**Hand-over after the visit: automatic tube welding workstation**

The customer services stainless process plant from a chain of regional workshops and builds its workshop equipment itself. It wants an automatic workstation that welds an end flange to one end of a polished stainless tube, complete with guards and handling gear. Volume is twelve a year. Its own fitters will install and repair them.

**Work**
- Tube: 400 mm outside, 4 mm wall, 1,500 mm long, 59 kg. Bores vary from 390 to 394 mm. A 1,400 mm tube must be possible after resetting.
- Flange: 500 mm across, 100 mm deep, 45 kg, sometimes warped. Its face has a recess 450.6 mm across and 8 mm deep, and three 70 mm holes on a 290 mm circle.
- Carbon steel must not touch the stainless work.
- The seam's inside must stay bright. Argon is dear, so no more than 50 litres of space may need filling per weld.

**Duty**
- A person fits tube and flange together. From there to the unloading end, nobody should carry the work.
- Loose pieces up to 250 kg must be lifted in without a building crane. Finished tubes leave by hand stacker.
- Whatever guides the torch must carry 25 kg at an ISO 9409-1-40-4-M6 tool face, for other tools later.

**Site**
- Indoor workshop with spatter and grinding dust; concrete floor 300 mm thick.
- Fixed equipment within 9 × 4.5 m. Lifting gear may swing outside, and loose tables and trucks may stand there.
- Total mass under 8.5 t.
- Supply: 400 V three-phase, 63 A; compressed air at 6 bar.

**Safety**
- Nobody may be within reach of moving parts.
- Loss of power or air must not drop the work.
- Neighbouring workplaces must be shielded from arc light.

**Cost**
A middle-priced product: dearer than a manual welding stand, well below a special production line. Processes and suppliers are open.

# The design

**What the work asks**

Tube and flange weigh 104 kg. Their centre of mass lies (45 × 800)/104 = 346 mm from the tube's middle, toward the flange, so every lift carries an uneven load.

**1. Turn the tube, not the torch**

A torch that circles a still tube must weld overhead and drag its hoses through a full turn. I clamp the work between two heads and turn it, while a six-axis arm holds the torch.

**2. Three lines and a cross transfer**

Fit-up bed, rotator and outgoing track lie parallel. Two screw-driven trolleys carry the work across: one from fit-up to rotator, one from rotator to track. One long line doesn't fit: the rotator (5.76 m) and the fit-up bed (3.38 m) alone pass 9 m. The fixed equipment takes 8.25 × 4.04 m.

**3. Hang the arm from a column**

Between the feet of the track (out to 272 mm) and of the rotator (370 mm), lines 790 mm apart leave 148 mm. The arm's foot is 340 mm square. A 400 mm lane for it would widen the cell by 250 mm, and an arm beside the seam would stand in the transfer's path. So the arm sits on a cantilever, with its first axis horizontal 1,985 mm up. The seam is 1.1 m from that axis; the arm reaches 1.84 m from its shoulder to the tool face.

Column and cantilever are 220 × 10 mm square tube. An arm of about 250 kg, 1.3 m out, gives 3.2 kN m, or 6 MPa (W = 560 cm³). Stiffness sets the size, not strength.

**4. Arm axes**

Ratings are motor torque × ratio × 0.8, or the reducer's limit if lower.

| Axis | Drive | Rated | 25 kg asks |
|---|---|---|---|
| J1 | 12 N m, 117.6:1 | 1,120 N m | 470 at 1.92 m |
| J2 | 12 N m, 121:1 | 1,160 | 452 at 1.84 m |
| J3 | 4.8 N m, 126:1 | 412 | 246 at 1.0 m |
| J4 | 1.27 N m, 75:1 | 66 | centre within 269 mm of the axis |
| J5 | 1.27 N m, 75:1 | 51 | centre within 208 mm |
| J6 | 1.27 N m, 50:1 | 33 | centre within 135 mm |

By estimate the links add 600 to 800 N m at J1 and J2 and about 145 at J3, which leaves J3 some 5 %. At full horizontal stretch J1 and J2 are therefore near or past their continuous limit, though the reducers allow peaks of 2,900 and 3,000 N m. J5 limits a 25 kg tool's centre to 208 − 90 = 118 mm beyond the tool face, before the wrist's own weight; at full stretch J3's spare 21 N m allows only 21/0.245 = 86 mm. The torch set weighs under 4 kg.

At J2's output, twelve M12 screws on a 100 mm circle hold 12 × 39 kN × 0.15 × 0.05 m = 3,500 N m by friction, above the peak.

**5. Clamp and centre**

- The tail's 450 mm nose enters the flange's recess. Twelve stainless jack screws in it square a warped flange; paste keeps them from seizing in the stainless nose.
- In the head, four stainless steel jaws form a sprung 20° cone. It floats 6 mm either way, so it centres bores of 388 to 396 mm.
- Each head closes by a 125 mm air cylinder. The head runs at 6 bar (6.6 kN) and the tail at 5 bar (5.5 kN), so the head stays on its stop and the seam's place is fixed.
- Friction carries 0.15 × 5,500 × 0.2 = 165 N m. A centre of mass 10 mm off asks 10 N m. The spindle's motor and reducer are J2's, far stronger than needed, so one set of spares serves both.
- Lead screws reset the cylinder carriages. The head's can move 170 mm inward.

**6. Purge only the seam**

A baffle behind the tail's nose and a foam dam 150 mm inside the tube enclose about 35 litres. The whole tube with its flange would take about 195.

**7. Lift without tipping**

The trolleys' V-cradles reach 430 mm either side of the middle, outside the centre of mass. The offset load puts about 350 N m on guide rails that bear 1,000. An 80 mm cylinder lifts 2.7 kN against 1.0 kN of work plus the cradle. Cradles have polyurethane liners, and the rotator's support rollers are acetal.

**8. Crane**

A slewing jib carries a 250 kg hoist. At rated load its post takes about 12.4 kN m: 67 MPa in 168 × 10 mm tube, and about 11 kN on the worst of eight M20 anchors, set 190 mm deep.

**9. Guards and supply**

A fence 2 m high closes the column side and the first 2 m of the unloading end; four laser scanners watch the open floor. Scanners, six stop buttons and the door switch cut every drive but the hoist's and vent the air. The buttons, though not the scanners, cut the hoist too, by two contactors of its own: left live, it could go on lowering a load after a stop. Its brake then holds the load. All six cylinders have spring-applied rod locks, and the arm's motors have brakes. Controller 25 A, welding source 32 A and hoist 3 A make 60 A.

**10. Cables**

The arm's loom runs through J1's bore and hangs in free loops at J2 and J3. The 30 mm hose pack stays outside the arm, where it can be changed quickly. In return the controller must keep J4 and J6 together within 270°. The torch's clutch limits J5 to ±130°. Sprung contacts on the faceplates take the welding return.

**Making twelve a year**

- Beds, column, track and crane: S235, laser-cut or sawn, then welded. Press tools wouldn't pay.
- Rail seats: drilled and tapped after welding, with the clamped rail as the jig. The beds' pads are too long to mill, so their rails are shimmed level.
- Arm base and turret: sand-cast iron. Upper arm, elbow, forearm and wrist frame: sand-cast A356. They need 1.5° draft and 3 mm of machining stock.
- Arm covers: PA12 printed from powder, or laser-cut sheet.
- Spindles, adapters and gears: turned, the gears also hobbed.
- The heads' arbors and noses: stainless 304, laser-cut or sawn, then TIG-welded.
- Wrist housing: milled from 6061.
- Fence: sawn 6063 profile with routed polycarbonate panes.
- Bought: motors, reducers, rails, screws, cylinders, hoist, welding set and cabinets.

**Assembly and service**

1. Lay the floor plates; level and anchor the beds.
2. Fit rails, slides, lifts and cross frame, then both heads.
3. Set up track, carriage and column.
4. Build the arm on its turret, first the base, then the links outward, and bolt it to the cantilever.
5. Place cabinets, screen, crane and fence; connect and calibrate.

The motors of J1 to J5 come out after their covers, without parting the links. Their brakes go with them, so J1, J2 and J3 first need locking pins, to be sized for the links' weight; before J4's or J5's comes out, the tool must come off and the wrist be propped. J6's comes out toward the tool, after torch and reducer; the wrist's idle cheek and trunnion must come off too, because they cover its plug.

**Check against the brief**

The locking pins, the scanner fields and the arc screens aren't in the model yet. Release waits for them, for the arm's links to be weighed, for the cost to be worked out, and for the controller to be given the limits for a 25 kg tool.

- Floor space: met, 8.25 × 4.04 m.
- Mass: estimated 6.8 to 7.4 t; to be weighed.
- Bores 390 to 394 mm: met. 1,400 mm tube: met, 100 of 170 mm setting used.
- Argon: met, 35 litres. Whether the seam's inside stays bright is to be tested.
- Spatter and dust: to be tested; the rails and screws of the beds and the cross transfer have no covers. All their blocks have scrapers, and their nuts wipers inside. Bellows have no room: nuts run right up to their stops, and the carriage's rollers pass 2 mm above the cross transfer's rails.
- No carbon steel on the work: met, as long as the hoist lifts it in textile slings, not chain. Noses, jaws, latches and jack screws are stainless, and the rollers acetal. Bare, the fit-up backrests, the flange tables and the stacker's forks would press painted steel on the work, so they have 4 mm polyurethane liners, as the cradles do. The backrests stand 4 mm back for theirs, and the latches that hold the flange to them reach 4 mm farther. The tables' corner blocks end 4 mm below the liner's top.
- Handling from fit-up to unloading: met only with the parking stand, a rest for a waiting tube, lifted off the track. While it is on, the carriage stops more than 1.5 m short. At the unloading end the stacker's forks have 890 − 685 = 205 mm between carriage plate and tube; its rated load must still be checked against the 104 kg.
- 250 kg lift: met by rating, up to 3.03 m from the boom's pivot, which takes in the work's place on the fit-up bed; anchors to be proof-loaded. The flange table nearer the unloading end stands 4.2 m from the pivot and must move within the hook's reach.
- 25 kg at the tool: to be tested at the longest reach allowed, and only with the centre within 86 mm of the tool face. At full stretch J1 may then need 470 + 21 + 800 = 1,291 of its 1,120 N m, and J2 452 + 21 + 800 = 1,273 of its 1,160. So the controller must keep such a tool's centre within (1,120 − 800)/245 = 1.30 m of J1's axis and (1,160 − 800)/245 = 1.47 m of J2's; the seam, 1.1 m off, stays in reach. The weighed links must confirm these limits and the 86 mm, of which nothing is left if they load J3 by 15 % more than estimated.
- Supply: 60 of 63 A by rating, without the cooler's pump and fan; to be measured with everything running. Air pressure: met, at 6 bar the head pushes 6.6 kN against the tail's 5.5; the flow has yet to be worked out.
- People out of reach: missed until the scanners' fields are set on site. Someone at the fit-up bed stops the cell, so fit-up and welding alternate. The scanners' fields must be sized from the measured stopping time; where the floor is too short for them, a fence must close it, with an interlocked gate wherever people, hoist loads or the stacker pass.
- Held work on power or air loss: to be tested.
- Arc light: missed. The screen's 1,780 mm opening for the tube faces the seam and needs a curtain, and the sides without a fence need screens. How the curtain clears the tube's way, and where the screens let hoist loads and the stacker pass, has to be worked out.
- Cost: not costed; bought parts, material and hours must be priced before release.

The reducers' lengths and hole patterns must be checked against the suppliers' drawings before the castings are machined.

design.py (build123d, millimetres) builds the pieces and their assembly, and ends with product, the parts list, where each made piece names the folder of its shop programs. Its other words: bodies: what moves as one, the first standing still; joins: how the copies of a body hold; joints: a tree, each at 0 in the pose drawn; stops: copies that meet at the end of a range; couples: gears, screws, belts and cables; springs: their two ends; cables: drawn only; order: each copy with the way it comes from, and how far; show: about six seconds of the product at work; stands: false if it is held, hung or bolted down; mounted: what a wall, door or bench holds; beside: lies by the product; prop: only held or worked on; in_place: wound, tied or threaded where it sits; carries: the load of its use; yearly: how many are made in a year; spec: the ratings, loads, sizes and flows of such a product; aside: pushed off its place meanwhile; drives: what moves each axis; tools: tool points with their payload; unit: two parts of one bought reducer or screw. Part 1 of 9:

FILE: design.py
"""Automatic tube welding workstation: wall-mounted six-axis arm, two-headed rotator, track, cross transfer, guards and jib crane."""
import functools
import math
from bisect import bisect
from collections import namedtuple
from itertools import accumulate

from build123d import *


EX, EY, EZ = Vector(1, 0, 0), Vector(0, 1, 0), Vector(0, 0, 1)
HERE, CENTRE, CUT = Location(), [(0, 0)], Mode.SUBTRACT


def at(x, y, z, up=EZ, along=None):
    """A place whose z points along up; on an upright face its y points to the sky."""
    return Location(Plane((x, y, z), x_dir=along or (EX if abs(up.Z) > 0.99 else EZ.cross(up)), z_dir=up))


def polar(radius, angle):
    return radius * math.cos(math.radians(angle)), radius * math.sin(math.radians(angle))


def ring(circle, count, first=0):
    return [polar(circle / 2, first + 360 * k / count) for k in range(count)]


def corners(wide, high, x=0, y=0):
    return [(x + i * wide / 2, y + j * high / 2) for i in (-1, 1) for j in (-1, 1)]


def pair(apart, x=0, y=0):
    return [(x - apart / 2, y), (x + apart / 2, y)]


def each(centres, pattern):
    return [(x + u, y + v) for x, y in centres for u, v in pattern]


def spread(place, points):
    return [place * Pos(x, y, 0) for x, y in points]


def around(place, angles=(0, 180)):
    return [Rot(0, 0, angle) * place for angle in angles]


def spot(place, x=0, y=0, z=0):
    return [round(v, 3) for v in (place * Pos(x, y, z)).position]


def motor_screws(place, motor):
    return spread(place * Pos(0, 0, -motor.flange) * OVER, motor.holes)


def motor_socket(place, motor):
    return place * at(0, motor.square / 2, 25 - motor.stator, EY)


def case_screws(place, unit):
    return spread(place * Pos(0, 0, unit.thick), unit.holes)


def output_screws(place, unit, grip):
    return spread(place * Pos(0, 0, unit.high + grip), unit.out_holes)


def output_face(place, unit):
    return place * Pos(0, 0, unit.high)


def output_dowel(place, unit):
    return place * Pos(*unit.dowel, unit.high)


# ---- Standards
PITCH = {3: 0.5, 4: 0.7, 5: 0.8, 6: 1, 8: 1.25, 10: 1.5, 12: 1.75, 16: 2, 20: 2.5}
CLEAR = {3: 3.4, 4: 4.5, 5: 5.5, 6: 6.6, 8: 9, 10: 11, 12: 13.5, 16: 17.5, 20: 22}
CAP_HEAD = {3: (5.5, 2.5), 4: (7, 3), 5: (8.5, 4), 6: (10, 5), 8: (13, 6), 10: (16, 8), 12: (18, 10), 16: (24, 14)}  # ISO 4762: head, key
BUTTON_HEAD = {4: (7.6, 2.2, 2.5), 5: (9.5, 2.75, 3), 6: (10.5, 3.3, 4), 8: (14, 4.4, 5)}  # ISO 7380: head, height, key
HEX_HEAD = {8: (13, 6.8), 12: (18, 7.5), 16: (24, 10), 20: (30, 12.5)}  # across flats, height
PLAY = 0.06  # running clearance on a diameter
FINE = 1  # pitch of M12x1 switches and M20x1 lock nuts
NUT_HIGH, PIN_LONG = {8: 6.8, 12: 10.8}, {4: 12, 6: 16, 8: 20}  # ISO 4032, ISO 8752
DRAFT = math.tan(math.radians(1.5))
STOCK = 3  # machining allowance on castings
EDGE_BREAK = 0.5  # on cut edges that a hand meets

# ---- Layout of the cell
DECK, DECK_EDGE, DECK_WIDE, DECK_LONG, DECK_STRIP = 5, -60, 3330, 8140, 1500
MIDDLE = 5240  # y of the column, the cross transfer and the middle of both beds
TRACK_X, ROTATOR_X, FITUP_X = 1050, 1840, 3310
SPINDLE_Z, CARRIED_Z, PARKED_Z = 950, 1090, 990  # heights of the tubes' axes
TUBE_D, TUBE_WALL, TUBE_LONG, FLANGE_D, FLANGE_THICK = 400, 4, 1500, 500, 100
DISC_THICK = 15  # the flange's end wall
TUBE_VEE, FLANGE_VEE = 105, 145  # half widths of the cradles
VEE, LINER = 30, 4  # slope of the cradles, and the polyurethane that keeps their iron off the tube

# ---- Fence and inner screen
BAY, FENCE_TOP, POST, POST_Z, FRAME, PANE, GROOVE = 1000, 2000, 40, 25, 30, 5, 7
RAIL_Z = (170, 1075, 1980)
RAIL_LONG, STILE_Z = BAY - POST - 2 * FRAME, RAIL_Z[0] - FRAME / 2
DOOR_BAY, DOOR_X, DOOR_RUN, GUIDE_Z = 4, -45, 950, 120
POSTS = [Pos(2 * BAY, 0, 0), Pos(BAY, 0, 0), *[Pos(0, k * BAY, 0) for k in range(9)]]
BAYS = [Pos(1.5 * BAY, 0, 0), Pos(0.5 * BAY, 0, 0), *[Pos(0, (k + 0.5) * BAY, 0) * Rot(0, 0, 90) for k in range(8) if k != DOOR_BAY]]
DOOR_POSTS = [POSTS[DOOR_BAY + 1], POSTS[DOOR_BAY + 3]]
DOOR = Pos(DOOR_X, (DOOR_BAY + 0.5) * BAY, 0) * Rot(0, 0, 90)
HANGERS, HANGER_LONG, HANGER_DROP, TRACK_BLOCK, HANDLE_SCREWS = pair(780), 80, 20, 53, pair(80, 360)
DOOR_TRACK_Z = RAIL_Z[-1] + FRAME / 2 + HANGER_DROP
DOOR_TRACK_END, DOOR_TRACK_LONG = (DOOR_BAY + 1) * BAY + 30, 2 * BAY + 60
TRACK_ROOM, TRACK_ROOF, TRACK_SLOT = 16.5, 40.5, 7  # inside the door track, widths from its middle: the hangers' wheels have 1.2 of side play and 0.7 above them
DOOR_FIXINGS = (30, 30 + 2 * BAY)  # along track and guide, from their far end
SPACER_D = 14  # the sleeves on the door's stop bolts
DOOR_STOP_OUT = HANGERS[1][0] + (HANGER_LONG + SPACER_D) / 2
DOOR_STOPS = (DOOR_FIXINGS[0] + BAY / 2 - DOOR_STOP_OUT, DOOR_FIXINGS[0] + BAY / 2 + DOOR_STOP_OUT + DOOR_RUN)
SWITCH_Z, FOOT_ANCHORS = 1200, [(-38, -38), (38, 38)]
BOLT_UP, BOLT_THROW = 25, 8  # the guard switch's locking bolt
BOLT_SEAT = at(0, BOLT_UP, FRAME / 2, EX)
DOOR_SWITCH = DOOR_POSTS[1] * at(0, -POST / 2, SWITCH_Z, -EY)
# Where the neighbouring bay covers a post's key holes, the frame's screws are sunk and tightened on the bench, and clamps hold it from inside
CLAMPED_BAYS, CLAMP_Z, SUNK_HEAD, SUNK = (0, 3, 4, 5, 7, 8), (300, 1850), 17.9, 1
SLOTTED_SIDES = [bay * Rot(0, 0, turn) for k, bay in enumerate(BAYS) for turn in (0, 180) if not (turn and k in CLAMPED_BAYS)]
CLAMPED_SIDES = [BAYS[k] * Rot(0, 0, 180) for k in CLAMPED_BAYS]
PANEL_CLAMPS = [side * Pos(BAY / 2, 0, z) * Rot(180 * (k == 0), 0, 0) for k, side in enumerate(CLAMPED_SIDES) for z in CLAMP_Z]
SCREEN_X, SCREEN_HALF, SCREEN_TOP, SCREEN_POST, WING = 3018, 1700, 1920, 80, 1000
SCREEN = Pos(SCREEN_X, MIDDLE, 0)
SCREEN_ENDS = [SCREEN * p for p in around(Pos(0, -SCREEN_HALF, 0))]
WINGS = spread(SCREEN * Pos(0, 0, SCREEN_TOP - 40), [(-SCREEN_POST / 2, s * SCREEN_HALF) for s in (-1, 1)])
SCREEN_BEAM_Z, SCREEN_SPAN = SCREEN_TOP - 40, 2 * SCREEN_HALF - SCREEN_POST
PANE_SCREWS, PANE_PIN, SCREEN_CORES = (110, 420, 730), -26, [(0, 0), (0, 22)]
SCREEN_FEET, POST_CORES = spread(SCREEN, [(0, -SCREEN_HALF), (0, SCREEN_HALF)]), corners(56, 56)
SCREEN_ANCHORS = [corners(130, 80, -55, s * 115) for s in (1, -1)]  # behind the wings
PANE_TUCK, SIDE_PANE = 9, 770  # the panes' edges stand in the posts' slots
STOP_Z = 1350
STOP_STATIONS = [*[foot * at(SCREEN_POST / 2, 0, STOP_Z, EX) for foot in SCREEN_FEET], POSTS[0] * at(0, POST / 2, STOP_Z, EY),
                 *[post * at(POST / 2, 0, STOP_Z, EX) for post in (DOOR_POSTS[1], POSTS[-1])]]  # at the fit-up bed, the unloading end, the door and the far end

# ---- Column
COLUMN_X, COLUMN_SIDE, COLUMN_Z, COLUMN_TOP = 365, 220, DECK + 25, 2100
MOUNT_X, MOUNT_Z, MOUNT_THICK, MOUNT_HALF = 1345, 1985, 25, 185
COLUMN, COLUMN_HALF = Pos(COLUMN_X, MIDDLE, 0), COLUMN_SIDE / 2
FEEDER_Z, FEEDER_SCREWS = 1740, corners(200, 200, 0, 60)
# The robot cable and the torch's hose pack run in clips on the far side of column and cantilever
HOSE_D, LOOM_D, HOSE_OUT, CLIP_OUT, COLUMN_CLIPS, CANTILEVER_CLIPS, CLIP_UP, HOSE_DOWN = 30, 22, 100, 24, (600, 1750), (150, 560), 60, 60
FEEDER = COLUMN * at(-COLUMN_SIDE / 2 - 125, 0, FEEDER_Z, -EX)
COLUMN_ANCHORS = corners(500, 700) + corners(500, 240)

# ---- Arm: X forward, Y to its left, Z along J1
SHOULDER_OUT, SHOULDER_UP, UPPER_ARM, ELBOW_OFFSET, FOREARM, WRIST, TORCH = 75, 425, 840, 215, 890, 90, 350
BASE_TOP, TURRET_Z, TURRET_TOP = 180, 240, 310
BASE_BOLTS, BASE_DOWELS = corners(290, 290), [polar(157, a) for a in (-90, 0, 90)]
GATE_D, BASE_GATE, ARM_GATE = 22, at(170, 0, -STOCK, EX), at(-100, 0, 0, -EX)
STOP_OUT, STOP_ANGLE = 148, 25
J1_STOPS = [at(*polar(STOP_OUT, STOP_ANGLE), BASE_TOP), at(*polar(-STOP_OUT, STOP_ANGLE), TURRET_Z, -EZ)]  # sleeved pins on base and turret, which meet at 171 degrees either way
MODULE, WHEEL_TEETH, PINION_TEETH = 2, 96, 30  # J1 spur stage
PINION_OUT = MODULE * (WHEEL_TEETH + PINION_TEETH) / 2
SMALL_PULLEY, LARGE_PULLEY, PULLEY_WIDE, PULLEY_OUT = 37, 56, 18, 16  # HTD 5M, 24 and 36 teeth
PULLEY_END = Pos(0, 0, PULLEY_OUT + PULLEY_WIDE)
J4_BELT, J5_BELT = 119, 150  # centre distances for belts of 390 and 450; an eccentric idler tensions J4's, and J5's motor shifts
IDLER_D, IDLER_AT, IDLER_THROW, IDLER_FOOT, IDLER_TOP = 26, (29, 44), 3, 12, 35  # seen from J4's motor
CARRIER_THICK = 9  # the seat of bearing 6809 behind J4's pulley
Servo = namedtuple("Servo", "square flange pilot holes screw stator brake cap shaft shoulder reach key end_screw plug")
LARGE = Servo(130, 12, 110, ring(145, 4, 45), 8, 115, 35, 35, 22, 15, 50, 6, 6, 20)
MEDIUM = Servo(100, 10, 95, ring(115, 4, 45), 6, 110, 35, 30, 19, 12, 45, 6, 6, 20)
SMALL = Servo(60, 7, 50, ring(70, 4, 45), 5, 65, 28, 22, 14, 4, 30, 5, 5, 16)
# The reducers have the diameters of their types; their lengths and hole patterns differ from the catalogue's
# Each link is centred by its output's spigot and clocked by a spring pin. At 0.15, the screws' friction holds 4500 N m at J1's output, 3500 at J2 and 1400 at J3
SPIGOT = 4
Reducer = namedtuple("Reducer", "flange thick pilot back nose high out neck cup bore holes screw out_holes out_screw spigot dowel pin")
J1_UNIT = Reducer(250, 25, 200, 13, 200, 60, 170, 70, 100, 52, ring(232, 12, 225)[:10], 8, ring(130, 12), 12, 90, polar(65, 15), 8)
J2_UNIT = Reducer(221, 25, 186, 20, 186, 60, 140, 40, 40, 22, ring(204, 16, 11.25), 8, ring(100, 12), 12, 44, (31, 0), 8)
J3_UNIT = Reducer(159, 20, 132, 16, 132, 50, 104, 36, 36, 20, ring(146, 16, 11.25), 6, ring(70, 10), 10, 30, polar(21, 18), 6)
J4_UNIT = Reducer(142, 12, 110, 12, 116, 40, 96, 45, 80, 36, ring(130, 8, 22.5), 5, ring(62, 6), 6, 48, (0, 31), 6)
J5_UNIT = Reducer(107, 10, 80, 5, 80, 26, 68, 14, 60, 12, ring(96, 8, 22.5), 5, ring(34, 6), 5, 20, (0, 17), 4)
J6_UNIT = Reducer(93, 9, 66, 7, 72, 28, 56, 49, 48, 25, ring(82, 8, 22.5), 4, ring(40, 4, 45), 6, 0, (0, 20), 6)  # output: ISO 9409-1-40-4-M6
SEAL_TOP = BASE_TOP - SPIGOT - 0.5
J2_GAP, J3_GAP = 83, 93  # from the motor's face to the reducer's seat
# Seats, each in the frame of the link that carries it; z is the way the shaft or output points
J1_SEAT, J1_MOTOR = at(0, 0, TURRET_Z, -EZ), at(-PINION_OUT, 0, TURRET_TOP, -EZ)
J2_MOTOR = at(SHOULDER_OUT, 5, SHOULDER_UP, -EY)
J2_SEAT = J2_MOTOR * Pos(0, 0, J2_GAP)
J3_MOTOR = at(0, 25, 0, -EY)
J3_SEAT = J3_MOTOR * Pos(0, 0, J3_GAP)
ELBOW_BACK, ELBOW_FRONT = 110, 235
J4_SEAT, J4_MOTOR, J4_LID = at(ELBOW_FRONT, 0, ELBOW_OFFSET, EX), at(155, 0, ELBOW_OFFSET - J4_BELT, -EX), at(ELBOW_BACK, 0, ELBOW_OFFSET, -EX)
IDLER = J4_MOTOR * Pos(*IDLER_AT, 0)
IDLER_SCREW = IDLER * Pos(0, IDLER_THROW, 0)
DRIVE_CHEEK, IDLE_CHEEK, WRIST_BACK, WRIST_HALF = at(0, -63, 0, -EY), at(0, 55, 0, EY, EX), 200, 47
J5_SEAT, J5_MOTOR = at(0, -WRIST_HALF - J5_UNIT.high, 0, EY, EX), DRIVE_CHEEK * Pos(-J5_BELT, 0, 0)
J6_SEAT, J6_MOTOR, J6_CAP, TRUNNION = at(WRIST - J6_UNIT.high, 0, 0, EX), at(40, 0, 0, EX), at(-38, 0, 0, -EX), at(0, WRIST_HALF, 0, EY, EX)
OVER = Rot(180, 0, 0)  # the same face, seen from its other side
PANEL_FACE, PANEL_SCREWS = at(-264, 0, 85, -EX), corners(150, 126)
BOARD_WIDE, BOARD_HIGH, BOARD_UP, BOARD_HOLES = 100, 40, 32, corners(90, 30)
PLUG_ROW, CELL_PLUGS, ENCODER_PLUGS, ALARM_PLUG = -6, (-36, -26), (0, 10, 20), 32
# Pitch and height of JST XH, PH and ZH: cells, encoders and alarm each have their own series, so that no lead fits another's socket
PLUG_SIZES = {**dict.fromkeys(CELL_PLUGS, (2.5, 7)), **dict.fromkeys(ENCODER_PLUGS, (2, 6)), ALARM_PLUG: (1.5, 4.5)}
BATTERY_AT, SOCKET_AT, HOLDER_SCREWS = (-32, -22), (-32, -22), [(0, -18), (0, 18)]  # the cells as seen from inside the plate, the socket from outside
GUARD_SEAT, GUARD_SCREWS = at(0, 80, TURRET_TOP), pair(50, -15, 20)
TURRET_PLUGS, ELBOW_PLUG = [at(40, 77, TURRET_TOP), J2_MOTOR * Pos(0, 72, 0) * OVER], J3_MOTOR * Pos(57, 0, 0) * OVER
TOOLING_HOLES = [J1_UNIT.holes[k] for k in (4, 7, 8)]
GEAR_SCREWS, BUSH_SCREWS = ring(84, 4, 45), ring(70, 3, 90)
ARM_PARTING, J2_PAD, J3_PAD, J2_BOSS, J3_BOSS = -170, 32, 52, -54, -30  # the upper arm's faces, from its parting
SHOULDER_CAP, ELBOW_CAP = at(0, 0, J2_BOSS, -EZ), at(UPPER_ARM, 0, J3_BOSS, -EZ)
SHOULDER_CAP_SCREWS, ELBOW_CAP_SCREWS = ring(146, 4, 45), ring(110, 4, 45)
DRESS_PADS, DRESS_SCREWS = [at(205, -42, -54, -EZ), at(715, -36, -38, -EZ)], [(0, -15), (0, 15)]
LOOM_PORTS = [at(262, -54, 36), at(655, -50, 50)]
UPPER_ARM_ROWS = [(-100, -100, 100, -52, 28, 5, 0), (10, -100, 99, -52, 28, 5, 0), (120, -113, 63, -52, 28, 5, 0), (260, -130, 22, -49, 31, 5, 0), (430, -138, 2, -43, 37, 5, 0),
                  (600, -127, 7, -37, 43, 5, 0), (740, -100, 38, -31, 47, 5, 0), (832, -74, 71, -28, 48, 5, 0), (912, -72, 72, -28, 48, 5, 0)]
UPPER_ARM_ENDS = dict(start=(100, "z"), end=(72, "z"))
TIP_FEED = 56  # the core ends so far past J3: the tip's wall is as thick as the cap's rim, and feeds it from the riser
HOOD_SCREWS = [(0, -76), (0, 76)]
LID_SCREWS = [polar(75, a) for a in (0, 60, 120, 180)] + pair(64, 0, -J4_BELT - 18)
FOREARM_BACK, FOREARM_FRONT, FOREARM_SEAM = ELBOW_FRONT + J4_UNIT.high, FOREARM - WRIST_BACK, -48
FOREARM_ROWS = [(265, -66, 66, -66, 66, 2.2, 0), (305, -66, 66, -70, 68, 2.6, 0), (385, -63, 63, -88, 72, 4.5, 0), (540, -62, 62, -98, 74, 6, 0), (700, -62, 62, -102, 76, 6, 0)]
FOREARM_COVER_SCREWS = [(x, y) for x in (420, 535, 650) for y in (-46, 46)]
WRIST_BOLTS, CHEEK_SCREWS, WRIST_COVER_SCREWS = corners(44, 102), corners(72, 76, -J5_BELT), corners(80, 108, -110)
CHEEK_PORT, HOSE_PORT, LID_THICK = (-174, 0), at(560, 0, 80), 4
TRUNNION_SCREWS, J6_CAP_SCREWS, HOLDER_BOLTS = ring(60, 4), corners(78, 78), pair(48)
CLUTCH_LONG, HOLDER_THICK, TORCH_OFFSET, TORCH_BEND = 70, 10, 50, 22
TORCH_SCREWS, SENSOR_SCREWS = pair(44, 0, -TORCH_OFFSET), pair(24, 0, 48)
WRIST_DOWELS, CHEEK_DOWELS, HOLDER_DOWELS = [(0, -51), (0, 51)], [(-130, -51), (-130, 51)], [(0, -24), (0, 24)]
TURRET_CLIP, ELBOW_CLIP, ELBOW_HOLDER = at(SHOULDER_OUT, -30, SHOULDER_UP + 117.5), at(-87.7, -22, 0, -EX, EZ), at(172, 83, ELBOW_OFFSET, EY)
ARM = Pos(MOUNT_X, MIDDLE, MOUNT_Z) * Rot(0, 90, 0)
UPPER = ARM * at(SHOULDER_OUT, ARM_PARTING, SHOULDER_UP, EY, EZ)
ELBOW = ARM * Pos(SHOULDER_OUT, 0, SHOULDER_UP + UPPER_ARM)
FORE = ELBOW * at(0, 0, ELBOW_OFFSET, EY, EX)
HAND = ELBOW * Pos(FOREARM, 0, ELBOW_OFFSET)
INSIDE_PANEL, J1_WHEEL = ARM * PANEL_FACE * Rot(0, 180, 0), ARM * J1_SEAT * Rot(0, 0, 180 / WHEEL_TEETH)
TOOL = HAND * at(WRIST, 0, 0, EX)
HOLDER = TOOL * Pos(0, 0, CLUTCH_LONG + HOLDER_THICK)
STATORS = [link * seat * Rot(0, 0, turn) for link, seat, turn in ((ARM, J1_MOTOR, 180), (ARM, J2_MOTOR, 90), (ELBOW, J3_MOTOR, 90), (ELBOW, J4_MOTOR, -90), (HAND, J5_MOTOR, 90), (HAND, J6_MOTOR, -90))]
SOCKETS = [motor_socket(place, motor) for place, motor in zip(STATORS, (LARGE, LARGE, MEDIUM, SMALL, SMALL, SMALL))]
BASE_SOCKET = ARM * PANEL_FACE * Pos(*SOCKET_AT, 4)
FLANGE_HOLDER = at(HOSE_DOWN, MOUNT_HALF, -MOUNT_THICK / 2, EY, EZ)
HOSE_HOLDERS = [COLUMN * at(COLUMN_HALF + CANTILEVER_CLIPS[0], COLUMN_HALF, MOUNT_Z - HOSE_DOWN, EY, EX), ARM * FLANGE_HOLDER, ELBOW * ELBOW_HOLDER]
CABLE_CLIPS = [*[COLUMN * at(0, COLUMN_HALF, z, EY, EZ) for z in COLUMN_CLIPS], *[COLUMN * at(COLUMN_HALF + x, COLUMN_HALF, MOUNT_Z + CLIP_UP, EY, EX) for x in CANTILEVER_CLIPS], ARM * TURRET_CLIP, ELBOW * ELBOW_CLIP]

# ---- Beds, rails and screws
ROTATOR, FITUP = Pos(ROTATOR_X, MIDDLE, 0), Pos(FITUP_X, MIDDLE, 0)
ROTATOR_HALF, FITUP_HALF, BED_GAUGE, BED_Z, BED_HIGH, PAD, END_THICK, RIB_THICK = 2860, 1670, 400, DECK + 20, 300, 25, 20, 15
BED_TOP = BED_Z + BED_HIGH + PAD
BED_FEET = spread(ROTATOR, [(0, y) for y in (-2100, -640, 640, 2100)]) + spread(FITUP, [(0, y) for y in (-1220, 0, 1220)])
BED_ANCHORS, BED_JACKS = pair(670), pair(570)
RAIL_PITCH, RAIL_END, RAIL_SEAT, BLOCK_HIGH = 80, 40, 17, 55  # size 35
ROTATOR_RAIL, FITUP_RAIL, CROSS_RAIL = 2080, 1280, 2880
BLOCK_SCREWS = corners(50, 50)
SLIDE_Z, SLIDE_THICK = BED_TOP + BLOCK_HIGH, 20
SLIDE_TOP = SLIDE_Z + SLIDE_THICK
SCREW_Z, NUT_LONG, NUT_UP, NUT_SCREWS, BRACKET_LONG = 265, 60, 50, corners(56, 28), 85
BEARING_SCREWS, AXLE_SCREWS, SUPPORT_SCREWS = pair(90), pair(99), pair(76)  # ISO 3228 two-bolt units 204 and 205; the ball screws' own bearing units
BEARING_LONG, FIXED_LONG, END_FLOAT = 30, 22, 3  # a lock nut holds each screw in the bearing at its driven end, and the other end floats
SETTING_RUN, FITUP_RUN = 250, 730
ROTATOR_ENDS = [ROTATOR * p for p in around(Pos(0, -ROTATOR_HALF, 0))]  # on the end plates' inner faces, y inward
FITUP_ENDS = [FITUP * p for p in around(Pos(0, -FITUP_HALF, 0))]
ROTATOR_RIBS = (SETTING_RUN + NUT_LONG, 1000, 1650, 2150)

# ---- Head and tail stock: origin under the housing's front face, y toward the tube
TAIL_Y, ARBOR = 3555, 845
HEAD_Y = TAIL_Y + 2 * ARBOR + FLANGE_THICK + TUBE_LONG
TAIL, HEAD = STOCKS = [Pos(ROTATOR_X, TAIL_Y, 0), Pos(ROTATOR_X, HEAD_Y, 0) * Rot(0, 0, 180)]
HOUSING_WIDE, HOUSING_DEEP, HOUSING_HIGH, FRONT_THICK, SIDE_THICK = 410, 330, 810, 25, 15
SADDLE_BACK, SADDLE_FRONT, SADDLE_WIDE = -475, 145, 590
SADDLE_BLOCKS, SIDE_LONG, SIDE_OUT = corners(BED_GAUGE, 490, 0, -165), HOUSING_DEEP - FRONT_THICK, 187.5
CARRIER_BACK, CARRIER_LONG = MIDDLE - ROTATOR_HALF - TAIL_Y, 440
CARRIER_BLOCKS = corners(BED_GAUGE, 300, 0, CARRIER_LONG / 2)
HEAD_SET = MIDDLE + ROTATOR_HALF - HEAD_Y + CARRIER_BACK  # how far the head's carrier is wound in
RAM_Z, RAM_FACE, RAM_STROKE, RAM_SCREWS = 550, -820, 250, corners(110, 110)  # ISO 15552 holes, 125 bore; the barrel is shorter than the standard's
RAM_RESERVE = 10  # stroke that the tail's piston has left when it meets the work
RAM_PLATE_HALF, GRIP_DOWN = 145, 90
GRIPS = [at(s * RAM_PLATE_HALF, -GRIP_DOWN, 10, EX * s) for s in (-1, 1)]
CARRIERS = [TAIL * Pos(0, RAM_RESERVE, 0), HEAD]
RAM, ROD_END = at(0, RAM_FACE, RAM_Z, EY), SADDLE_BACK + 10 - RAM_FACE
SPINDLE = at(0, 0, SPINDLE_Z, EY)
SPINDLE_MOTOR, NOSE = SPINDLE * Pos(0, 0, -J2_GAP), SPINDLE * Pos(0, 0, ARBOR)
SPINDLE_STATOR = HEAD * SPINDLE_MOTOR * Rot(0, 0, 180)
ADAPTER_SCREWS, BRUSH_SCREWS, BRUSH_DOWN = ring(204, 4), pair(70), 180
LID_EYES, BACK_SCREWS, BACK_PORTS, PRELOAD_SCREWS = (30, 275), (60, 405, 750), pair(90, -20, 190), ring(42, 4, 45)
LID_HOLES, BACK_HOLES = [each(pair(2 * SIDE_OUT), [(0, v) for v in row]) for row in (LID_EYES, BACK_SCREWS)]
FACEPLATE_Z, ARBOR_BOLTS, NECK_END = J2_UNIT.high + 20, ring(280, 6, 30), 220
NOSE_D, REGISTER = 450, 8  # the tail's nose centres the flange by the recess in its face
GAS_WINDOWS, GAS_VENT = ring(290, 4), (150, 0)  # one of four windows always meets one of the flange's three holes
FLANGE_HOLES, JAW_SCREWS, JAW_ANGLES, JAW_OUT, JACK_SCREWS = ring(290, 3, 30), pair(36, 140), (45, 135, 225, 315), 195.7, ring(418, 12, 15)
# The head's four jaws make a sprung cone. The tube pushes it back until it seats on the nose, so bores of 388 to 396 are centred, and pushed off again
JAW_SLOPE, JAW_FLOAT, JAW_HEEL, JAW_TOP, JAW_POCKET = math.tan(math.radians(20)), 6, 8, 55, 187
GUIDE_D, GUIDE_BUSH, GUIDE_BACK, GUIDE_FLANGE, GUIDE_BOLTS, SPIDER_THICK = 30, 45, 113, 10, ring(60, 4), 15  # linear bush LMF30L
SPIDER_TOOLING = ring(322, 4)
JAW_SPRING = dict(wire=5, outer=45, active_coils=3.5, free_length=65, fitted_length=JAW_TOP - GUIDE_FLANGE)  # 550 N as fitted
ARBOR_DOWELS, BAFFLE_BACK, DAM_IN = pair(280), 45, 150  # baffle and dam keep the purged room to 35 litres
TOW_X, TOW_Y, TOW_SCREWS = 246, 125, [(0, -9), (0, 9)]  # the drag chains' moving ends
CHAIN_X, TRAY_Z, CHAIN_RUN, CHAIN_BEND = 302.5, 195, 1400, 102
DRAG_CHAINS = [stock * Pos(s * CHAIN_X, 130, TRAY_Z + 5) for stock, s in zip(STOCKS, (-1, 1))]
CHAIN_ENDS = [stock * Pos(s * TOW_X, TOW_Y, SLIDE_Z) * Rot(0, 0, 90 - 90 * s) for stock, s in zip(STOCKS, (-1, 1))]

# ---- Lifts, roller stands and cross transfer
LIFT_STROKE, LIFT_HEAD, LIFT_SCREWS, LIFT_HEAD_SCREWS, TROLLEY_THICK = 220, 22, corners(160, 70), pair(100), 12
STAND_OUT, STAND_SCREWS, ROLLER_D = 520, corners(BED_GAUGE, 100), 100
STANDS = [ROTATOR * p for p in around(Pos(0, -STAND_OUT, BED_TOP))]
ROLLER_OUT, ROLLER_DOWN = polar((TUBE_D + ROLLER_D) / 2, 90 - VEE)
CHEEK_Z = LIFT_STROKE + LIFT_HEAD + 10
ROLLER_FACE = at(0, 30, CHEEK_Z, -EY)
ROLLERS = pair(2 * ROLLER_OUT, 0, SPINDLE_Z - ROLLER_DOWN - BED_TOP - CHEEK_Z)
CROSS_FROM, CROSS_TO, CROSS_GAUGE, CROSS_TOP, CROSS_HIGH, CROSS_WIDE, CROSS_RAIL_X = 560, 3800, 580, 580, 120, 80, 885
CROSS_LEGS = [Pos(x, MIDDLE, 0) * p for x in (730, 1400, 2590, 3745) for p in around(Pos(0, CROSS_GAUGE / 2, 0))]
CROSS_ANCHOR, CROSS_INSIDE = (0, 85), (CROSS_GAUGE - CROSS_WIDE) / 2
TROLLEY_Z, TROLLEY_BLOCKS, BALL_SCREW_OUT = CROSS_TOP + BLOCK_HIGH, corners(180, CROSS_GAUGE), 100
TROLLEYS = [Pos(TRACK_X, MIDDLE, TROLLEY_Z), Pos(FITUP_X, MIDDLE, TROLLEY_Z) * Rot(0, 0, 180)]
SHORT_SPAN, LONG_SPAN = ROTATOR_X - TRACK_X + NUT_LONG, FITUP_X - ROTATOR_X + NUT_LONG
SCREW_STARTS = [at(x - NUT_LONG / 2, MIDDLE + s * BALL_SCREW_OUT, TROLLEY_Z - NUT_UP, EX) for x, s in ((TRACK_X, -1), (ROTATOR_X, 1))]
SCREW_DRIVES = [start * Pos(0, 0, span + RIB_THICK) for start, span in zip(SCREW_STARTS, (SHORT_SPAN, LONG_SPAN))]
SCREW_MOTOR, HOME_SWITCH = Pos(0, 0, BRACKET_LONG) * OVER, (35, 31)
HOME_SWITCHES = [start * Pos(s * HOME_SWITCH[0], HOME_SWITCH[1], -RIB_THICK) * OVER for start, s in zip(SCREW_STARTS, (1, -1))]
# The trolleys' lifts run on two size 30 ball rails, 100 of which stay in the blocks at full stroke: they bear 1000 N m, and a flanged tube asks 350
GUIDE_TOP, GUIDE_DOWN, TRANSFER_HEAD, TRANSFER_SCREWS, TRANSFER_HEAD_SCREWS = 40, 280, 53, corners(264, 60), corners(160, 90)
CRADLE_FOOT, CRADLE_UP, CRADLE_PLATE = 43, 234, 10  # from a trolley to its cradles' feet, and from there to the tube's axis
CRADLE_HALF, CRADLE_THICK = 430, 15  # a flanged tube's centre of mass lies 340 from the middle
RAISED = (0, SPINDLE_Z - CRADLE_UP - TROLLEY_Z - CRADLE_FOOT)
TROLLEY_VEES = around(at(0, CRADLE_HALF - CRADLE_THICK, CRADLE_FOOT, EY))
LIFTS = [trolley * Pos(0, 0, up) for trolley, up in zip(TROLLEYS, RAISED)]
FITUP_BLOCKS, FITUP_VEES = corners(BED_GAUGE, 170, 0, 150), (110, 180)
# Two fixed rests hold the tube on the flange's axis. At its stop, a slide's backrest sets flange and tube where the rotator takes them
REST_Z, LATCH_Z, FITUP_Y = 175, SPINDLE_Z - 122, TAIL_Y + ARBOR + FLANGE_THICK
TUBE_RESTS = [FITUP * p for p in around(at(0, STAND_OUT, REST_Z, EY))]
BACKREST = FITUP_Y - FLANGE_THICK - REGISTER - (MIDDLE - FITUP_HALF + FITUP_RUN)
BACKRESTS = [end * Pos(0, FITUP_RUN + BACKREST - LINER - CRADLE_THICK, 0) for end in FITUP_ENDS]
LATCHES = [rest * at(0, 0, LATCH_Z, EY) for rest in BACKRESTS]  # the pawl goes through the flange's lowest hole, turns and draws it back

# ---- Ladder track
TRACK = Pos(TRACK_X, 0, 0)
LADDER, LADDER_GAUGE, LADDER_TOP, LADDER_LOW, LEG_PITCH = 50, 390, 620, 175, 900
NEAR_FROM, NEAR_TO, FAR_FROM, FAR_TO = 250, 4905, 5575, 6200
NEAR_LEGS, FAR_LEGS = [NEAR_FROM + LADDER / 2 + k * LEG_PITCH for k in range(6)], [5700, FAR_TO - LADDER / 2]
LEG_PAIR, LADDER_ANCHOR = around(Pos(LADDER_GAUGE / 2, 0, 0)), (55, 0)
CARRIAGE_HALF, CARRIAGE_PAD, CARRIAGE_Z, CARRIAGE_RUN = 920, 480, 670, 4000
SKATES, SKATE_SCREWS = corners(LADDER_GAUGE, 2 * CARRIAGE_HALF - CARRIAGE_PAD), [(-39, -180), (-39, 180)]
SKATE_PLACES = [Pos(x, y, 0) * Rot(0, 0, 180 * (x > 0)) for x, y in SKATES]
DOG_Y, DOG_SCREWS, GUIDE_SCREWS = -700, [(0, -25), (0, 25)], [(0, -10), (0, 10)]
CARRIAGE_BOLTS = [tuple(spot(skate, *p)[:2]) for skate in SKATE_PLACES for p in SKATE_SCREWS] + each([(0, DOG_Y)], DOG_SCREWS)
CARRIAGE = TRACK * Pos(0, MIDDLE, CARRIAGE_Z)
CARRIAGE_VEES, CARRIAGE_UP = [CARRIAGE * p for p in around(at(0, 640, 15, EY))], CARRIED_Z - CARRIAGE_Z - 15
SPROCKET_D, SHAFT_D, SHAFT_Z, SHAFT_Y, FIRST_CHAIN_X = 100, 25, 578, (415, 4600), -35
DOG_HIGH = CARRIAGE_Z - SHAFT_Z - SPROCKET_D / 2 - 12
GEARMOTOR, GEARMOTOR_SCREWS, GEARMOTOR_UP = TRACK * Pos(55, 2985, LADDER_LOW + LADDER / 2 + 10), corners(90, 160), 75
DRIVE_AXLE = at(TRACK_X + FIRST_CHAIN_X, GEARMOTOR.position.Y, GEARMOTOR.position.Z + GEARMOTOR_UP, EX)
FIRST_RUN = Vector(TRACK_X + FIRST_CHAIN_X, SHAFT_Y[1], SHAFT_Z) - DRIVE_AXLE.position
PARKED_Y, CARRIED_Y, PARKING = 330, 4430, (700, 1650)
PARKING_HALF, PARKING_END, PARKING_HIGH, TINE = 158, 1870, 85, 40  # the stand's ties fork over two rungs and end in buffers for the carriage
PARKING_STOPS = spread(at(TRACK_X, PARKING_END, LADDER_TOP + 37, EY), pair(2 * PARKING_HALF + 10))
SWITCH_NOSE, SWITCH_OUT = 25, 16
TRACK_SWITCHES = [*[TRACK * at((LADDER_GAUGE + LADDER) / 2 + SWITCH_OUT, y, LADDER_TOP + 3 - SWITCH_NOSE, -EZ) for y in (MIDDLE - CARRIAGE_HALF - CARRIAGE_RUN + 20, MIDDLE + CARRIAGE_HALF - 20)],
                  TRACK * at(PARKING_HALF - 3 - SWITCH_NOSE, PARKING[1] + LADDER / 2 + SWITCH_OUT, LADDER_TOP - LADDER / 2, -EX, EY)]  # both ends of the run, and the stand
WAITING = [at(TRACK_X, y, z, EY) for y, z in ((CARRIED_Y, CARRIED_Z), (PARKED_Y, PARKED_Z))]
RUNG_Z, RUNG_HALF, AXLES = LADDER_TOP - LADDER / 2, (LADDER_GAUGE - LADDER) / 2, [at(TRACK_X, y, SHAFT_Z, EX) for y in SHAFT_Y]
TRACK_STOPS = [at(TRACK_X, MIDDLE - CARRIAGE_HALF - 22 - CARRIAGE_RUN, LADDER_TOP, EY), at(TRACK_X, MIDDLE + CARRIAGE_HALF + 22, LADDER_TOP, -EY)]

# ---- Jib crane and floor equipment
CRANE, CRANE_D, CRANE_TOP, CRANE_ANCHORS = Pos(3235, 7400, 0), 168, 2585, corners(540, 200) + corners(200, 540)  # 12.4 kN m at rated load: 11 kN on an anchor, set 190 deep
PIVOT_OUT, BRACKET_Z, SLEW, PIN_SCREWS = 190, (1730, 2490), 120, ring(90, 6)
SLEW_ARM, SLEW_BUFFER, SLEW_BUFFER_UP = 135, 25, 33
SLEW_STOPS = [Rot(0, 0, turn) * at(s * (6 + SLEW_BUFFER), -SLEW_ARM, 0, EX * -s) for turn, s in ((0, -1), (SLEW, 1))]  # seats of the buffers that the boom's knee meets
BOOM = CRANE * Pos(0, -PIVOT_OUT, 0)
BOOM_TOP, BOOM_HIGH, BOOM_FLANGE, BOOM_ROOT, BOOM_TIP = 2440, 200, 12, 50, 3220
MAST_Z, MAST_TOP = BRACKET_Z[0] + 25, BRACKET_Z[1] - 5.5
KNEE_FOOT, KNEE_OUT, KNEE_HIGH, STRAP_FROM = 130, 420, BOOM_TOP - BOOM_HIGH - MAST_Z, 90
KNEE_EDGE = BOOM * at(0, -BOOM_ROOT - KNEE_FOOT, MAST_Z, Vector(0, KNEE_FOOT - KNEE_OUT, KNEE_HIGH - 40).normalized())
FESTOON_ARMS, FESTOON_OUT, HOIST_AT, HOIST_RUN = [420 + 740 * k for k in range(4)], 205, 3030, 2400
HOIST, PIVOTS = BOOM * Pos(0, -HOIST_AT, BOOM_TOP - BOOM_HIGH), [BOOM * at(0, 0, BRACKET_Z[0], -EZ), BOOM * Pos(0, 0, BRACKET_Z[1] + 20)]
BOOM_STOPS = [p for y, side in ((HOIST_RUN + 125, EY), (-125, -EY)) for p in spread(HOIST * at(0, y, BOOM_HIGH / 2, side), pair(63))]
BOOM_BUFFER, CHAIN_EXIT, HOOK_DOWN = (0, -48), -360, -640
CONSOLE, CONSOLE_CASTORS, CONSOLE_Z, CONSOLE_UP, CONSOLE_TILT = Pos(3040, 2550, DECK), corners(340, 340), 60, 1000, 40
DESK, DESK_SCREWS = CONSOLE * Pos(0, 0, CONSOLE_UP) * Rot(CONSOLE_TILT, 0, 0), corners(200, 140)
STOP_BUTTON, SCREEN_SCREWS = (190, -115), corners(302, 212)
TABLES, TABLE_SIDE, TABLE_HIGH = [Pos(3925, 3075, 0), Pos(3915, 6935, 0)], 450, 400
RACK, RACK_LEGS, RACK_HIGH, BOTTLES = Pos(395, 4110, DECK), corners(300, 540), 990, [(-10, -145), (-10, 145)]
RACK_ANCHORS, BOTTLE_SEAT, BOTTLE_BARS, BAR_SCREWS = pair(280), 226, [(0, -271), (0, 271)], pair(300)
# The scanners watch the aisle between the beds, the unloading end, the floor before the fit-up bed and the aisle by the cabinets
SCANNERS, SCANNER_ANCHORS = [Pos(2400, MIDDLE, DECK), Pos(TRACK_X, 1450, DECK), Pos(3880, MIDDLE, DECK) * Rot(0, 0, 90), Pos(1420, 6070, DECK)], pair(120)
STACKERS, FORK_Z = [Pos(2240, 780, DECK), Pos(4775, 5170, 0)], 700
CABINETS = dict(cooler=(Pos(686, 7702, DECK), 326, 560, 1495), controller=(Pos(633, 7155, DECK), 464, 530, 1145), source=(Pos(660, 6570, DECK), 460, 636, 825))
VALVE_SEAT, VALVE_SCREWS = at(-CABINETS["cooler"][1] / 2, 190, 700, -EX), pair(110)  # safety dump valve
DUMP_VALVE = CABINETS["cooler"][0] * VALVE_SEAT

# ---- Anchors, at the top of what they hold down
FENCE_BOLTS = [p for post in POSTS for p in spread(post * Pos(0, 0, DECK + 10), FOOT_ANCHORS)]
SCREEN_BOLTS = [p for foot, anchors in zip(SCREEN_FEET, SCREEN_ANCHORS) for p in spread(foot * Pos(0, 0, DECK + 20), anchors)]
BED_BOLTS = [p for foot in BED_FEET for p in spread(foot * Pos(0, 0, BED_Z), BED_ANCHORS)]
CROSS_BOLTS = [leg * Pos(*CROSS_ANCHOR, DECK + 10) for leg in CROSS_LEGS]
TRACK_BOLTS = [TRACK * Pos(0, y, 0) * leg * Pos(*LADDER_ANCHOR, DECK + 10) for y in NEAR_LEGS + FAR_LEGS for leg in LEG_PAIR]
COLUMN_BOLTS, CRANE_BOLTS = spread(COLUMN * Pos(0, 0, COLUMN_Z), COLUMN_ANCHORS), spread(CRANE * Pos(0, 0, DECK + 25), CRANE_ANCHORS)
RACK_BOLTS, SCANNER_BOLTS = spread(RACK * Pos(0, 0, 10), RACK_ANCHORS), [p for scanner in SCANNERS for p in spread(scanner * Pos(0, 0, 10), SCANNER_ANCHORS)]
ANCHORS = [spot(p)[:2] for p in FENCE_BOLTS + SCREEN_BOLTS + BED_BOLTS + CROSS_BOLTS + TRACK_BOLTS + COLUMN_BOLTS + CRANE_BOLTS + RACK_BOLTS + SCANNER_BOLTS]
OFF_DECK = [(x, y) for x, y in ANCHORS if x > DECK_EDGE + DECK_WIDE]
LEVELLING = [p * Pos(0, 0, 45 + DECK * (p.position.X < DECK_EDGE + DECK_WIDE)) for foot in BED_FEET for p in spread(foot, BED_JACKS)]  # jack screws, their tips on the floor

# ---- Earth studs, on bare metal in the feet of the steel frames
COLUMN_EARTH, CROSS_EARTH, LADDER_EARTH, BED_EARTH, CRANE_EARTH = (282, 382), (28, 58), (62, 24), (-355, 42), (-220, 270)
STUDS = dict(column=COLUMN * Pos(*COLUMN_EARTH, COLUMN_Z), crane=CRANE * Pos(*CRANE_EARTH, DECK + 25), rotator=BED_FEET[2] * Pos(*BED_EARTH, BED_Z), fitup=BED_FEET[5] * Pos(*BED_EARTH, BED_Z),
             **{f"cross {k}": CROSS_LEGS[k] * Pos(*CROSS_EARTH, DECK + 10) for k in (0, 2, 3, 4)},
             **{f"{side} ladder": TRACK * Pos(0, y, DECK + 10) * LEG_PAIR[0] * Pos(*LADDER_EARTH, 0) for side, y in (("near", NEAR_LEGS[-1]), ("far", FAR_LEGS[0]))})


# ======== Sketches and features. Those that a machine makes are noted in CUTS, for the programs.
CUTS = []


def outline(*points):
    """A polygon; a third number rounds that corner."""
    with BuildSketch() as sketch:
        Polygon(*[p[:2] for p in points], align=None)
        for x, y, radius in (p for p in points if len(p) == 3):
            fillet(sketch.vertices().sort_by_distance((x, y, 0))[0], radius)
    return sketch.sketch


def oblong(wide, high, radius=0, points=CENTRE):
    with BuildSketch() as sketch:
        with Locations(*points):
            RectangleRounded(wide, high, radius) if radius else Rectangle(wide, high)
    return sketch.sketch


def discs(d, points=CENTRE):
    with BuildSketch() as sketch:
        with Locations(*points):
            Circle(d / 2)
    return sketch.sketch


def hexagon(flats):
    with BuildSketch() as sketch:
        RegularPolygon(flats / 2, 6, major_radius=False)
    return sketch.sketch


def octagon(side, corner):
    a, b = side / 2, side / 2 - corner
    return outline((a, -b), (a, b), (b, a), (-b, a), (-a, b), (-a, -b), (-b, -a), (b, -a))


def pear(first, second, apart):
    """Two circles of these radii, at the origin and at y = -apart, with their tangents."""
    lean = -math.degrees(math.asin((first - second) / apart))
    (ax, ay), (bx, by) = polar(first, lean), polar(second, lean)
    with BuildSketch() as sketch:
        with BuildLine():
            ThreePointArc((ax, ay), (0, first), (-ax, ay))
            Line((-ax, ay), (-bx, by - apart))
            ThreePointArc((-bx, by - apart), (0, -apart - second), (bx, by - apart))
            Line((bx, by - apart), (ax, ay))
        make_face()
    return sketch.sketch


def belt_run(*wheels):
    """What a belt encloses, anticlockwise round wheels (x, y, radius); an idler on its back has a negative radius."""
    runs = []
    for (x0, y0, r0), (x1, y1, r1) in zip(wheels, wheels[1:] + wheels[:1]):
        out = Vector(polar(1, math.degrees(math.atan2(y1 - y0, x1 - x0) - math.acos((r0 - r1) / math.hypot(x1 - x0, y1 - y0)))))
        runs.append((Vector(x0, y0) + out * r0, Vector(x1, y1) + out * r1))
    with BuildSketch() as sketch:
        with BuildLine():
            for (start, end), (onward, _) in zip(runs, runs[1:] + runs[:1]):
                Line(start, end)
                TangentArc(end, onward, tangent=end - start)
        make_face()
    return sketch.sketch


def gusset(long, high, land=15):
    return outline((0, 0), (long, 0), (long, land), (land, high), (0, high))


def vee(half, axis, d):
    """The corners of a V, rounded to bed a diameter d with its axis that high."""
    root = axis - d / 2 / math.cos(math.radians(VEE))
    tip = root + half * math.tan(math.radians(VEE))
    return [(half, tip), (0, root, d / 2), (-half, tip)]


def cradle(half, axis, d, foot=None):
    """A V-plate that leaves room for its liner; foot is the half width and height of a wider, square base."""
    bed = vee(half, axis, d + 2 * LINER)
    side = [*([(foot[0], 0), foot] if foot else [(half + 12, 0)]), (half + 12, bed[0][1])]
    return outline(*side, *bed, *[(-x, y) for x, y in side[::-1]])


def prism(sketch, z0, z1, place=HERE, mode=Mode.ADD):
    extrude(place * Pos(0, 0, z0) * sketch, z1 - z0, mode=mode)


def block(x0, x1, y0, y1, z0, z1, radius=0, place=HERE, mode=Mode.ADD):
    prism(oblong(x1 - x0, y1 - y0, radius, [((x0 + x1) / 2, (y0 + y1) / 2)]), z0, z1, place, mode)


def spun(profile, place=HERE, mode=Mode.ADD):
    """The (radius, z) profile, revolved."""
    revolve(place * Rot(90, 0, 0) * outline(*profile), Axis.Z.located(place), mode=mode)


def lofted(levels, place=HERE, mode=Mode.ADD):
    loft([(place * Pos(0, 0, z) * sketch).face() for z, sketch in levels], ruled=True, mode=mode)


def bent_rod(d, points, radius):
    with BuildLine() as path:
        FilletPolyline(*points, radius=radius)
    sweep(Plane(points[0], z_dir=Vector(points[1]) - Vector(points[0])) * discs(d), path.wire())


def plate(sketch, thick, *windows):
    """A flat blank with what is cut out of it."""
    with BuildSketch() as blank:
        add(sketch)
        for window in windows:
            add(window, mode=CUT)
    prism(blank.sketch, 0, thick)
    CUTS.append(dict(kind="blank", face=blank.sketch.face(), thick=thick))


def broken(part, *sides, inside=False):
    """Breaks the edges round the top (1) or underside (-1) of a plate or bar; inside: those of a tube's mouth too."""
    for side in sides:
        face = part.faces().filter_by(Plane.XY).sort_by(Axis.Z)[-1 if side > 0 else 0]
        rims = [face.outer_wire(), *(face.inner_wires() if inside else [])]
        chamfer([edge for rim in rims for edge in rim.edges()], EDGE_BREAK)
        CUTS.extend(dict(kind="rim", wire=rim, side=side, inside=k > 0) for k, rim in enumerate(rims))


def bar(kind, long, mitre=0, **size):
    """A sawn length of stock along z."""
    wall = size.get("wall", 0)
    if kind in ("round", "tube"):
        plate(discs(size["d"]), long, *[discs(size["d"] - 2 * wall)] * bool(wall))
    elif kind == "polygon":
        plate(outline(*size["outline"]), long, *[outline(*void) for void in size.get("voids", [])], *[discs(8 - 1.2, [core]) for core in size.get("cores", [])])
    else:
        w, h, r = size["w"], size["h"], size.get("r", 0)
        plate(oblong(w, h, r), long + h * bool(mitre), *[oblong(w - 2 * wall, h - 2 * wall, max(r - wall, 0))] * bool(wall))
    if mitre:
        split(bisect_by=Plane(Pos(0, 0, long) * Rot(mitre, 0, 0)), keep=Keep.BOTTOM)
    CUTS.append(dict(kind="bar", section=dict(type=kind, **size), long=long, mitre=mitre))


def steps(*lands, edge=0.5):
    """A turned contour from (diameter, from z, to z), with a lead-in at each end: edge is negative in a bore."""
    points = [(d / 2, z) for d, z0, z1 in lands for z in (z0, z1)]
    (r0, z0), (r1, z1) = points[0], points[-1]
    return [(r0 - edge, z0), (r0, z0 + abs(edge)), *points[1:-1], (r1, z1 - abs(edge)), (r1 - edge, z1)]


def hollow(*lands):
    return steps(*lands, edge=-0.5)


def turned(outside, inside=None):
    spun(outside + (inside or [(0, outside[0][1]), (0, outside[-1][1])])[::-1])
    CUTS.append(dict(kind="turn", outside=outside, inside=inside))


def drilled(place, points, d, depth, flat=False):
    """Through holes, down from the place; flat ones are counterbores."""
    prism(discs(d, points), -depth, 0, place, CUT)
    CUTS.append(dict(kind="hole", place=place, points=points, d=d, depth=depth, through=not flat, flat=flat))


def countersunk(place, points, d, depth, rim):
    drilled(place, points, d, depth)
    for hole in spread(place, points):
        spun([(0, 0), (rim / 2, 0), (d / 2 - 1, (d - rim) / 2 - 1), (0, (d - rim) / 2 - 1)], hole, CUT)
    CUTS[-1]["countersink"] = rim

def tapped(place, points, m, depth, through=False, pitch=None):
    pitch = pitch or PITCH[m]
    core = round(m - pitch + 0.01, 1)
    deep = depth if through else depth + 3 * pitch
    prism(discs(m, points), -depth, 0, place, CUT)
    if not through:
        prism(discs(core, points), -deep, 0, place, CUT)
    CUTS.append(dict(kind="hole", place=place, points=points, d=core, depth=deep, through=through, tap=m, tap_depth=depth, pitch=pitch))


def dowelled(place, points, d):
    """Blind holes for one half of a spring pin."""
    drilled(place, points, d, PIN_LONG[d] / 2 + 2, flat=True)


def bored(place, d, depth, cored=0, fit=False, above=0):
    """A round seat down from the place; a fit has a lead-in. above: metal that stands over the place."""
    prism(discs(d), -depth, above, place, CUT)
    if fit:
        spun([(0, 0), (d / 2 + 0.5, 0), (d / 2, -0.5), (0, -0.5)], place, CUT)
    CUTS.append(dict(kind="bore", place=place, d=d, depth=depth, cored=cored, fit=fit, above=above))


def faced(place, wide, high, x=0, y=0, stock=2 * STOCK + 2):
    prism(oblong(wide, high, 0, [(x, y)]), 0, stock, place, CUT)
    CUTS.append(dict(kind="face", place=place, points=corners(wide, high, x, y), stock=stock))


def pocketed(place, side, radius, depth):
    prism(oblong(side, side, radius), -depth, 0, place, CUT)
    CUTS.append(dict(kind="pocket", place=place, side=side, radius=radius, depth=depth))


def keyed(motor, z0, z1, mode=Mode.ADD):
    """A motor's shaft end with its DIN 6885 key, or the bore for it."""
    more = 0.02 * (mode == CUT)
    prism(discs(motor.shaft - 0.02 + more), z0, z1, mode=mode)
    block(0, motor.shaft / 2 + motor.key * 0.4 + 15 * more, -motor.key / 2 + 0.01 - more / 2, motor.key / 2 - 0.01 + more / 2, z0, z1, mode=mode)


def hobbed(teeth, z0, z1, backlash=0.1):
    """Involute teeth, 20 degrees, one of them on +x."""
    pitch = MODULE * teeth / 2
    base, root, tip = pitch * math.cos(math.radians(20)), pitch - 1.25 * MODULE, pitch + MODULE + 0.2
    involute = lambda r: math.tan(math.acos(min(base / r, 1))) - math.acos(min(base / r, 1))
    half = lambda r: math.degrees(math.pi / teeth / 2 + backlash / pitch / 2 + involute(r) - involute(pitch))
    with BuildSketch() as gap:
        with BuildLine():
            flanks = [ThreePointArc(*[polar(r, side * half(r)) for r in (root, pitch - 0.5, tip)]) for side in (-1, 1)]
            Line(flanks[0] @ 0, flanks[1] @ 0)
            Line(flanks[0] @ 1, flanks[1] @ 1)
        make_face()
    extrude([Pos(0, 0, z0) * Rot(0, 0, (k + 0.5) * 360 / teeth) * gap.sketch.face() for k in range(teeth)], z1 - z0, dir=EZ, mode=CUT)
    CUTS.append(dict(kind="teeth", teeth=teeth, z0=z0, z1=z1, backlash=backlash))


def roofed(place, x0, x1, half):
    """Trims a pattern to x0..x1 plus stock, with draft both ways from its parting at y = 0."""
    rise = STOCK - 1 + half * DRAFT
    prism(outline((x0 - rise, 0), (x0 - STOCK + 1, -half), (x1 + STOCK - 1, -half), (x1 + rise, 0), (x1 + STOCK - 1, half), (x0 - STOCK + 1, half)), -500, 500, place, Mode.INTERSECT)


def barrel(radius, z0, z1, place):
    """A cast drum along the pull, with draft both ways from z = 0."""
    spun([(0, z0), (radius + z0 * DRAFT, z0, 5), (radius, 0), (radius - z1 * DRAFT, z1, 5), (0, z1)], place)


def output_seat(face, unit, cored=0):
    """Pilot bore and dowel hole in a link, for a reducer whose output face lies there."""
    bored(face * OVER, unit.spigot, SPIGOT + 0.5, cored, fit=True)
    dowelled(face * OVER, [(unit.dowel[0], -unit.dowel[1])], unit.pin)


# ======== Sculpted bodies
def section(x, y0, y1, z0, z1, n, mid, slope, side):
    """The outline across X at x: y0 to y1 wide at height mid, z0 to z1 high. n: 2 an ellipse, 3 full, 6 nearly square; (above, below) if they differ. Both halves lean in from mid by slope, the draft."""
    y, half, edges = (y0 + y1) / 2, (y1 - y0) / 2, []
    for high, power in zip((z1 - mid, z0 - mid), n if isinstance(n, tuple) else (n, n)):
        if abs(high) < 1e-6:
            edges.append(Edge.make_line((x, y1, mid), (x, y0, mid)))
            continue
        lean = min(slope * abs(high), 0.6 * half)
        turns = [k * math.pi / 400 for k in range(401)]
        rise = [abs(math.sin(t)) ** (2 / power) if 0 < k < 400 else 0 for k, t in enumerate(turns)]
        fine = [Vector(x, y + (half - lean * r) * math.copysign(abs(math.cos(t)) ** (2 / power), math.cos(t)), mid + high * r) for t, r in zip(turns, rise)]
        run = [0, *accumulate((b - a).length for a, b in zip(fine, fine[1:]))]
        spots = [(bisect(run, s := run[-1] * k / 12) - 1, s) for k in range(1, 12)]
        points = [fine[0], *(fine[i] + (fine[i + 1] - fine[i]) * ((s - run[i]) / (run[i + 1] - run[i])) for i, s in spots), fine[-1]]
        ways = [Vector(0, -lean, way * high).normalized() * (run[-1] / 12) for way in (1, -1)]
        edges.append(Edge.make_spline(points, ways, parameters=list(range(13)), scale=False))
    return Wire([edges[side < 0], Edge.make_line((x, y0, mid), (x, y1, mid))] if side else edges)
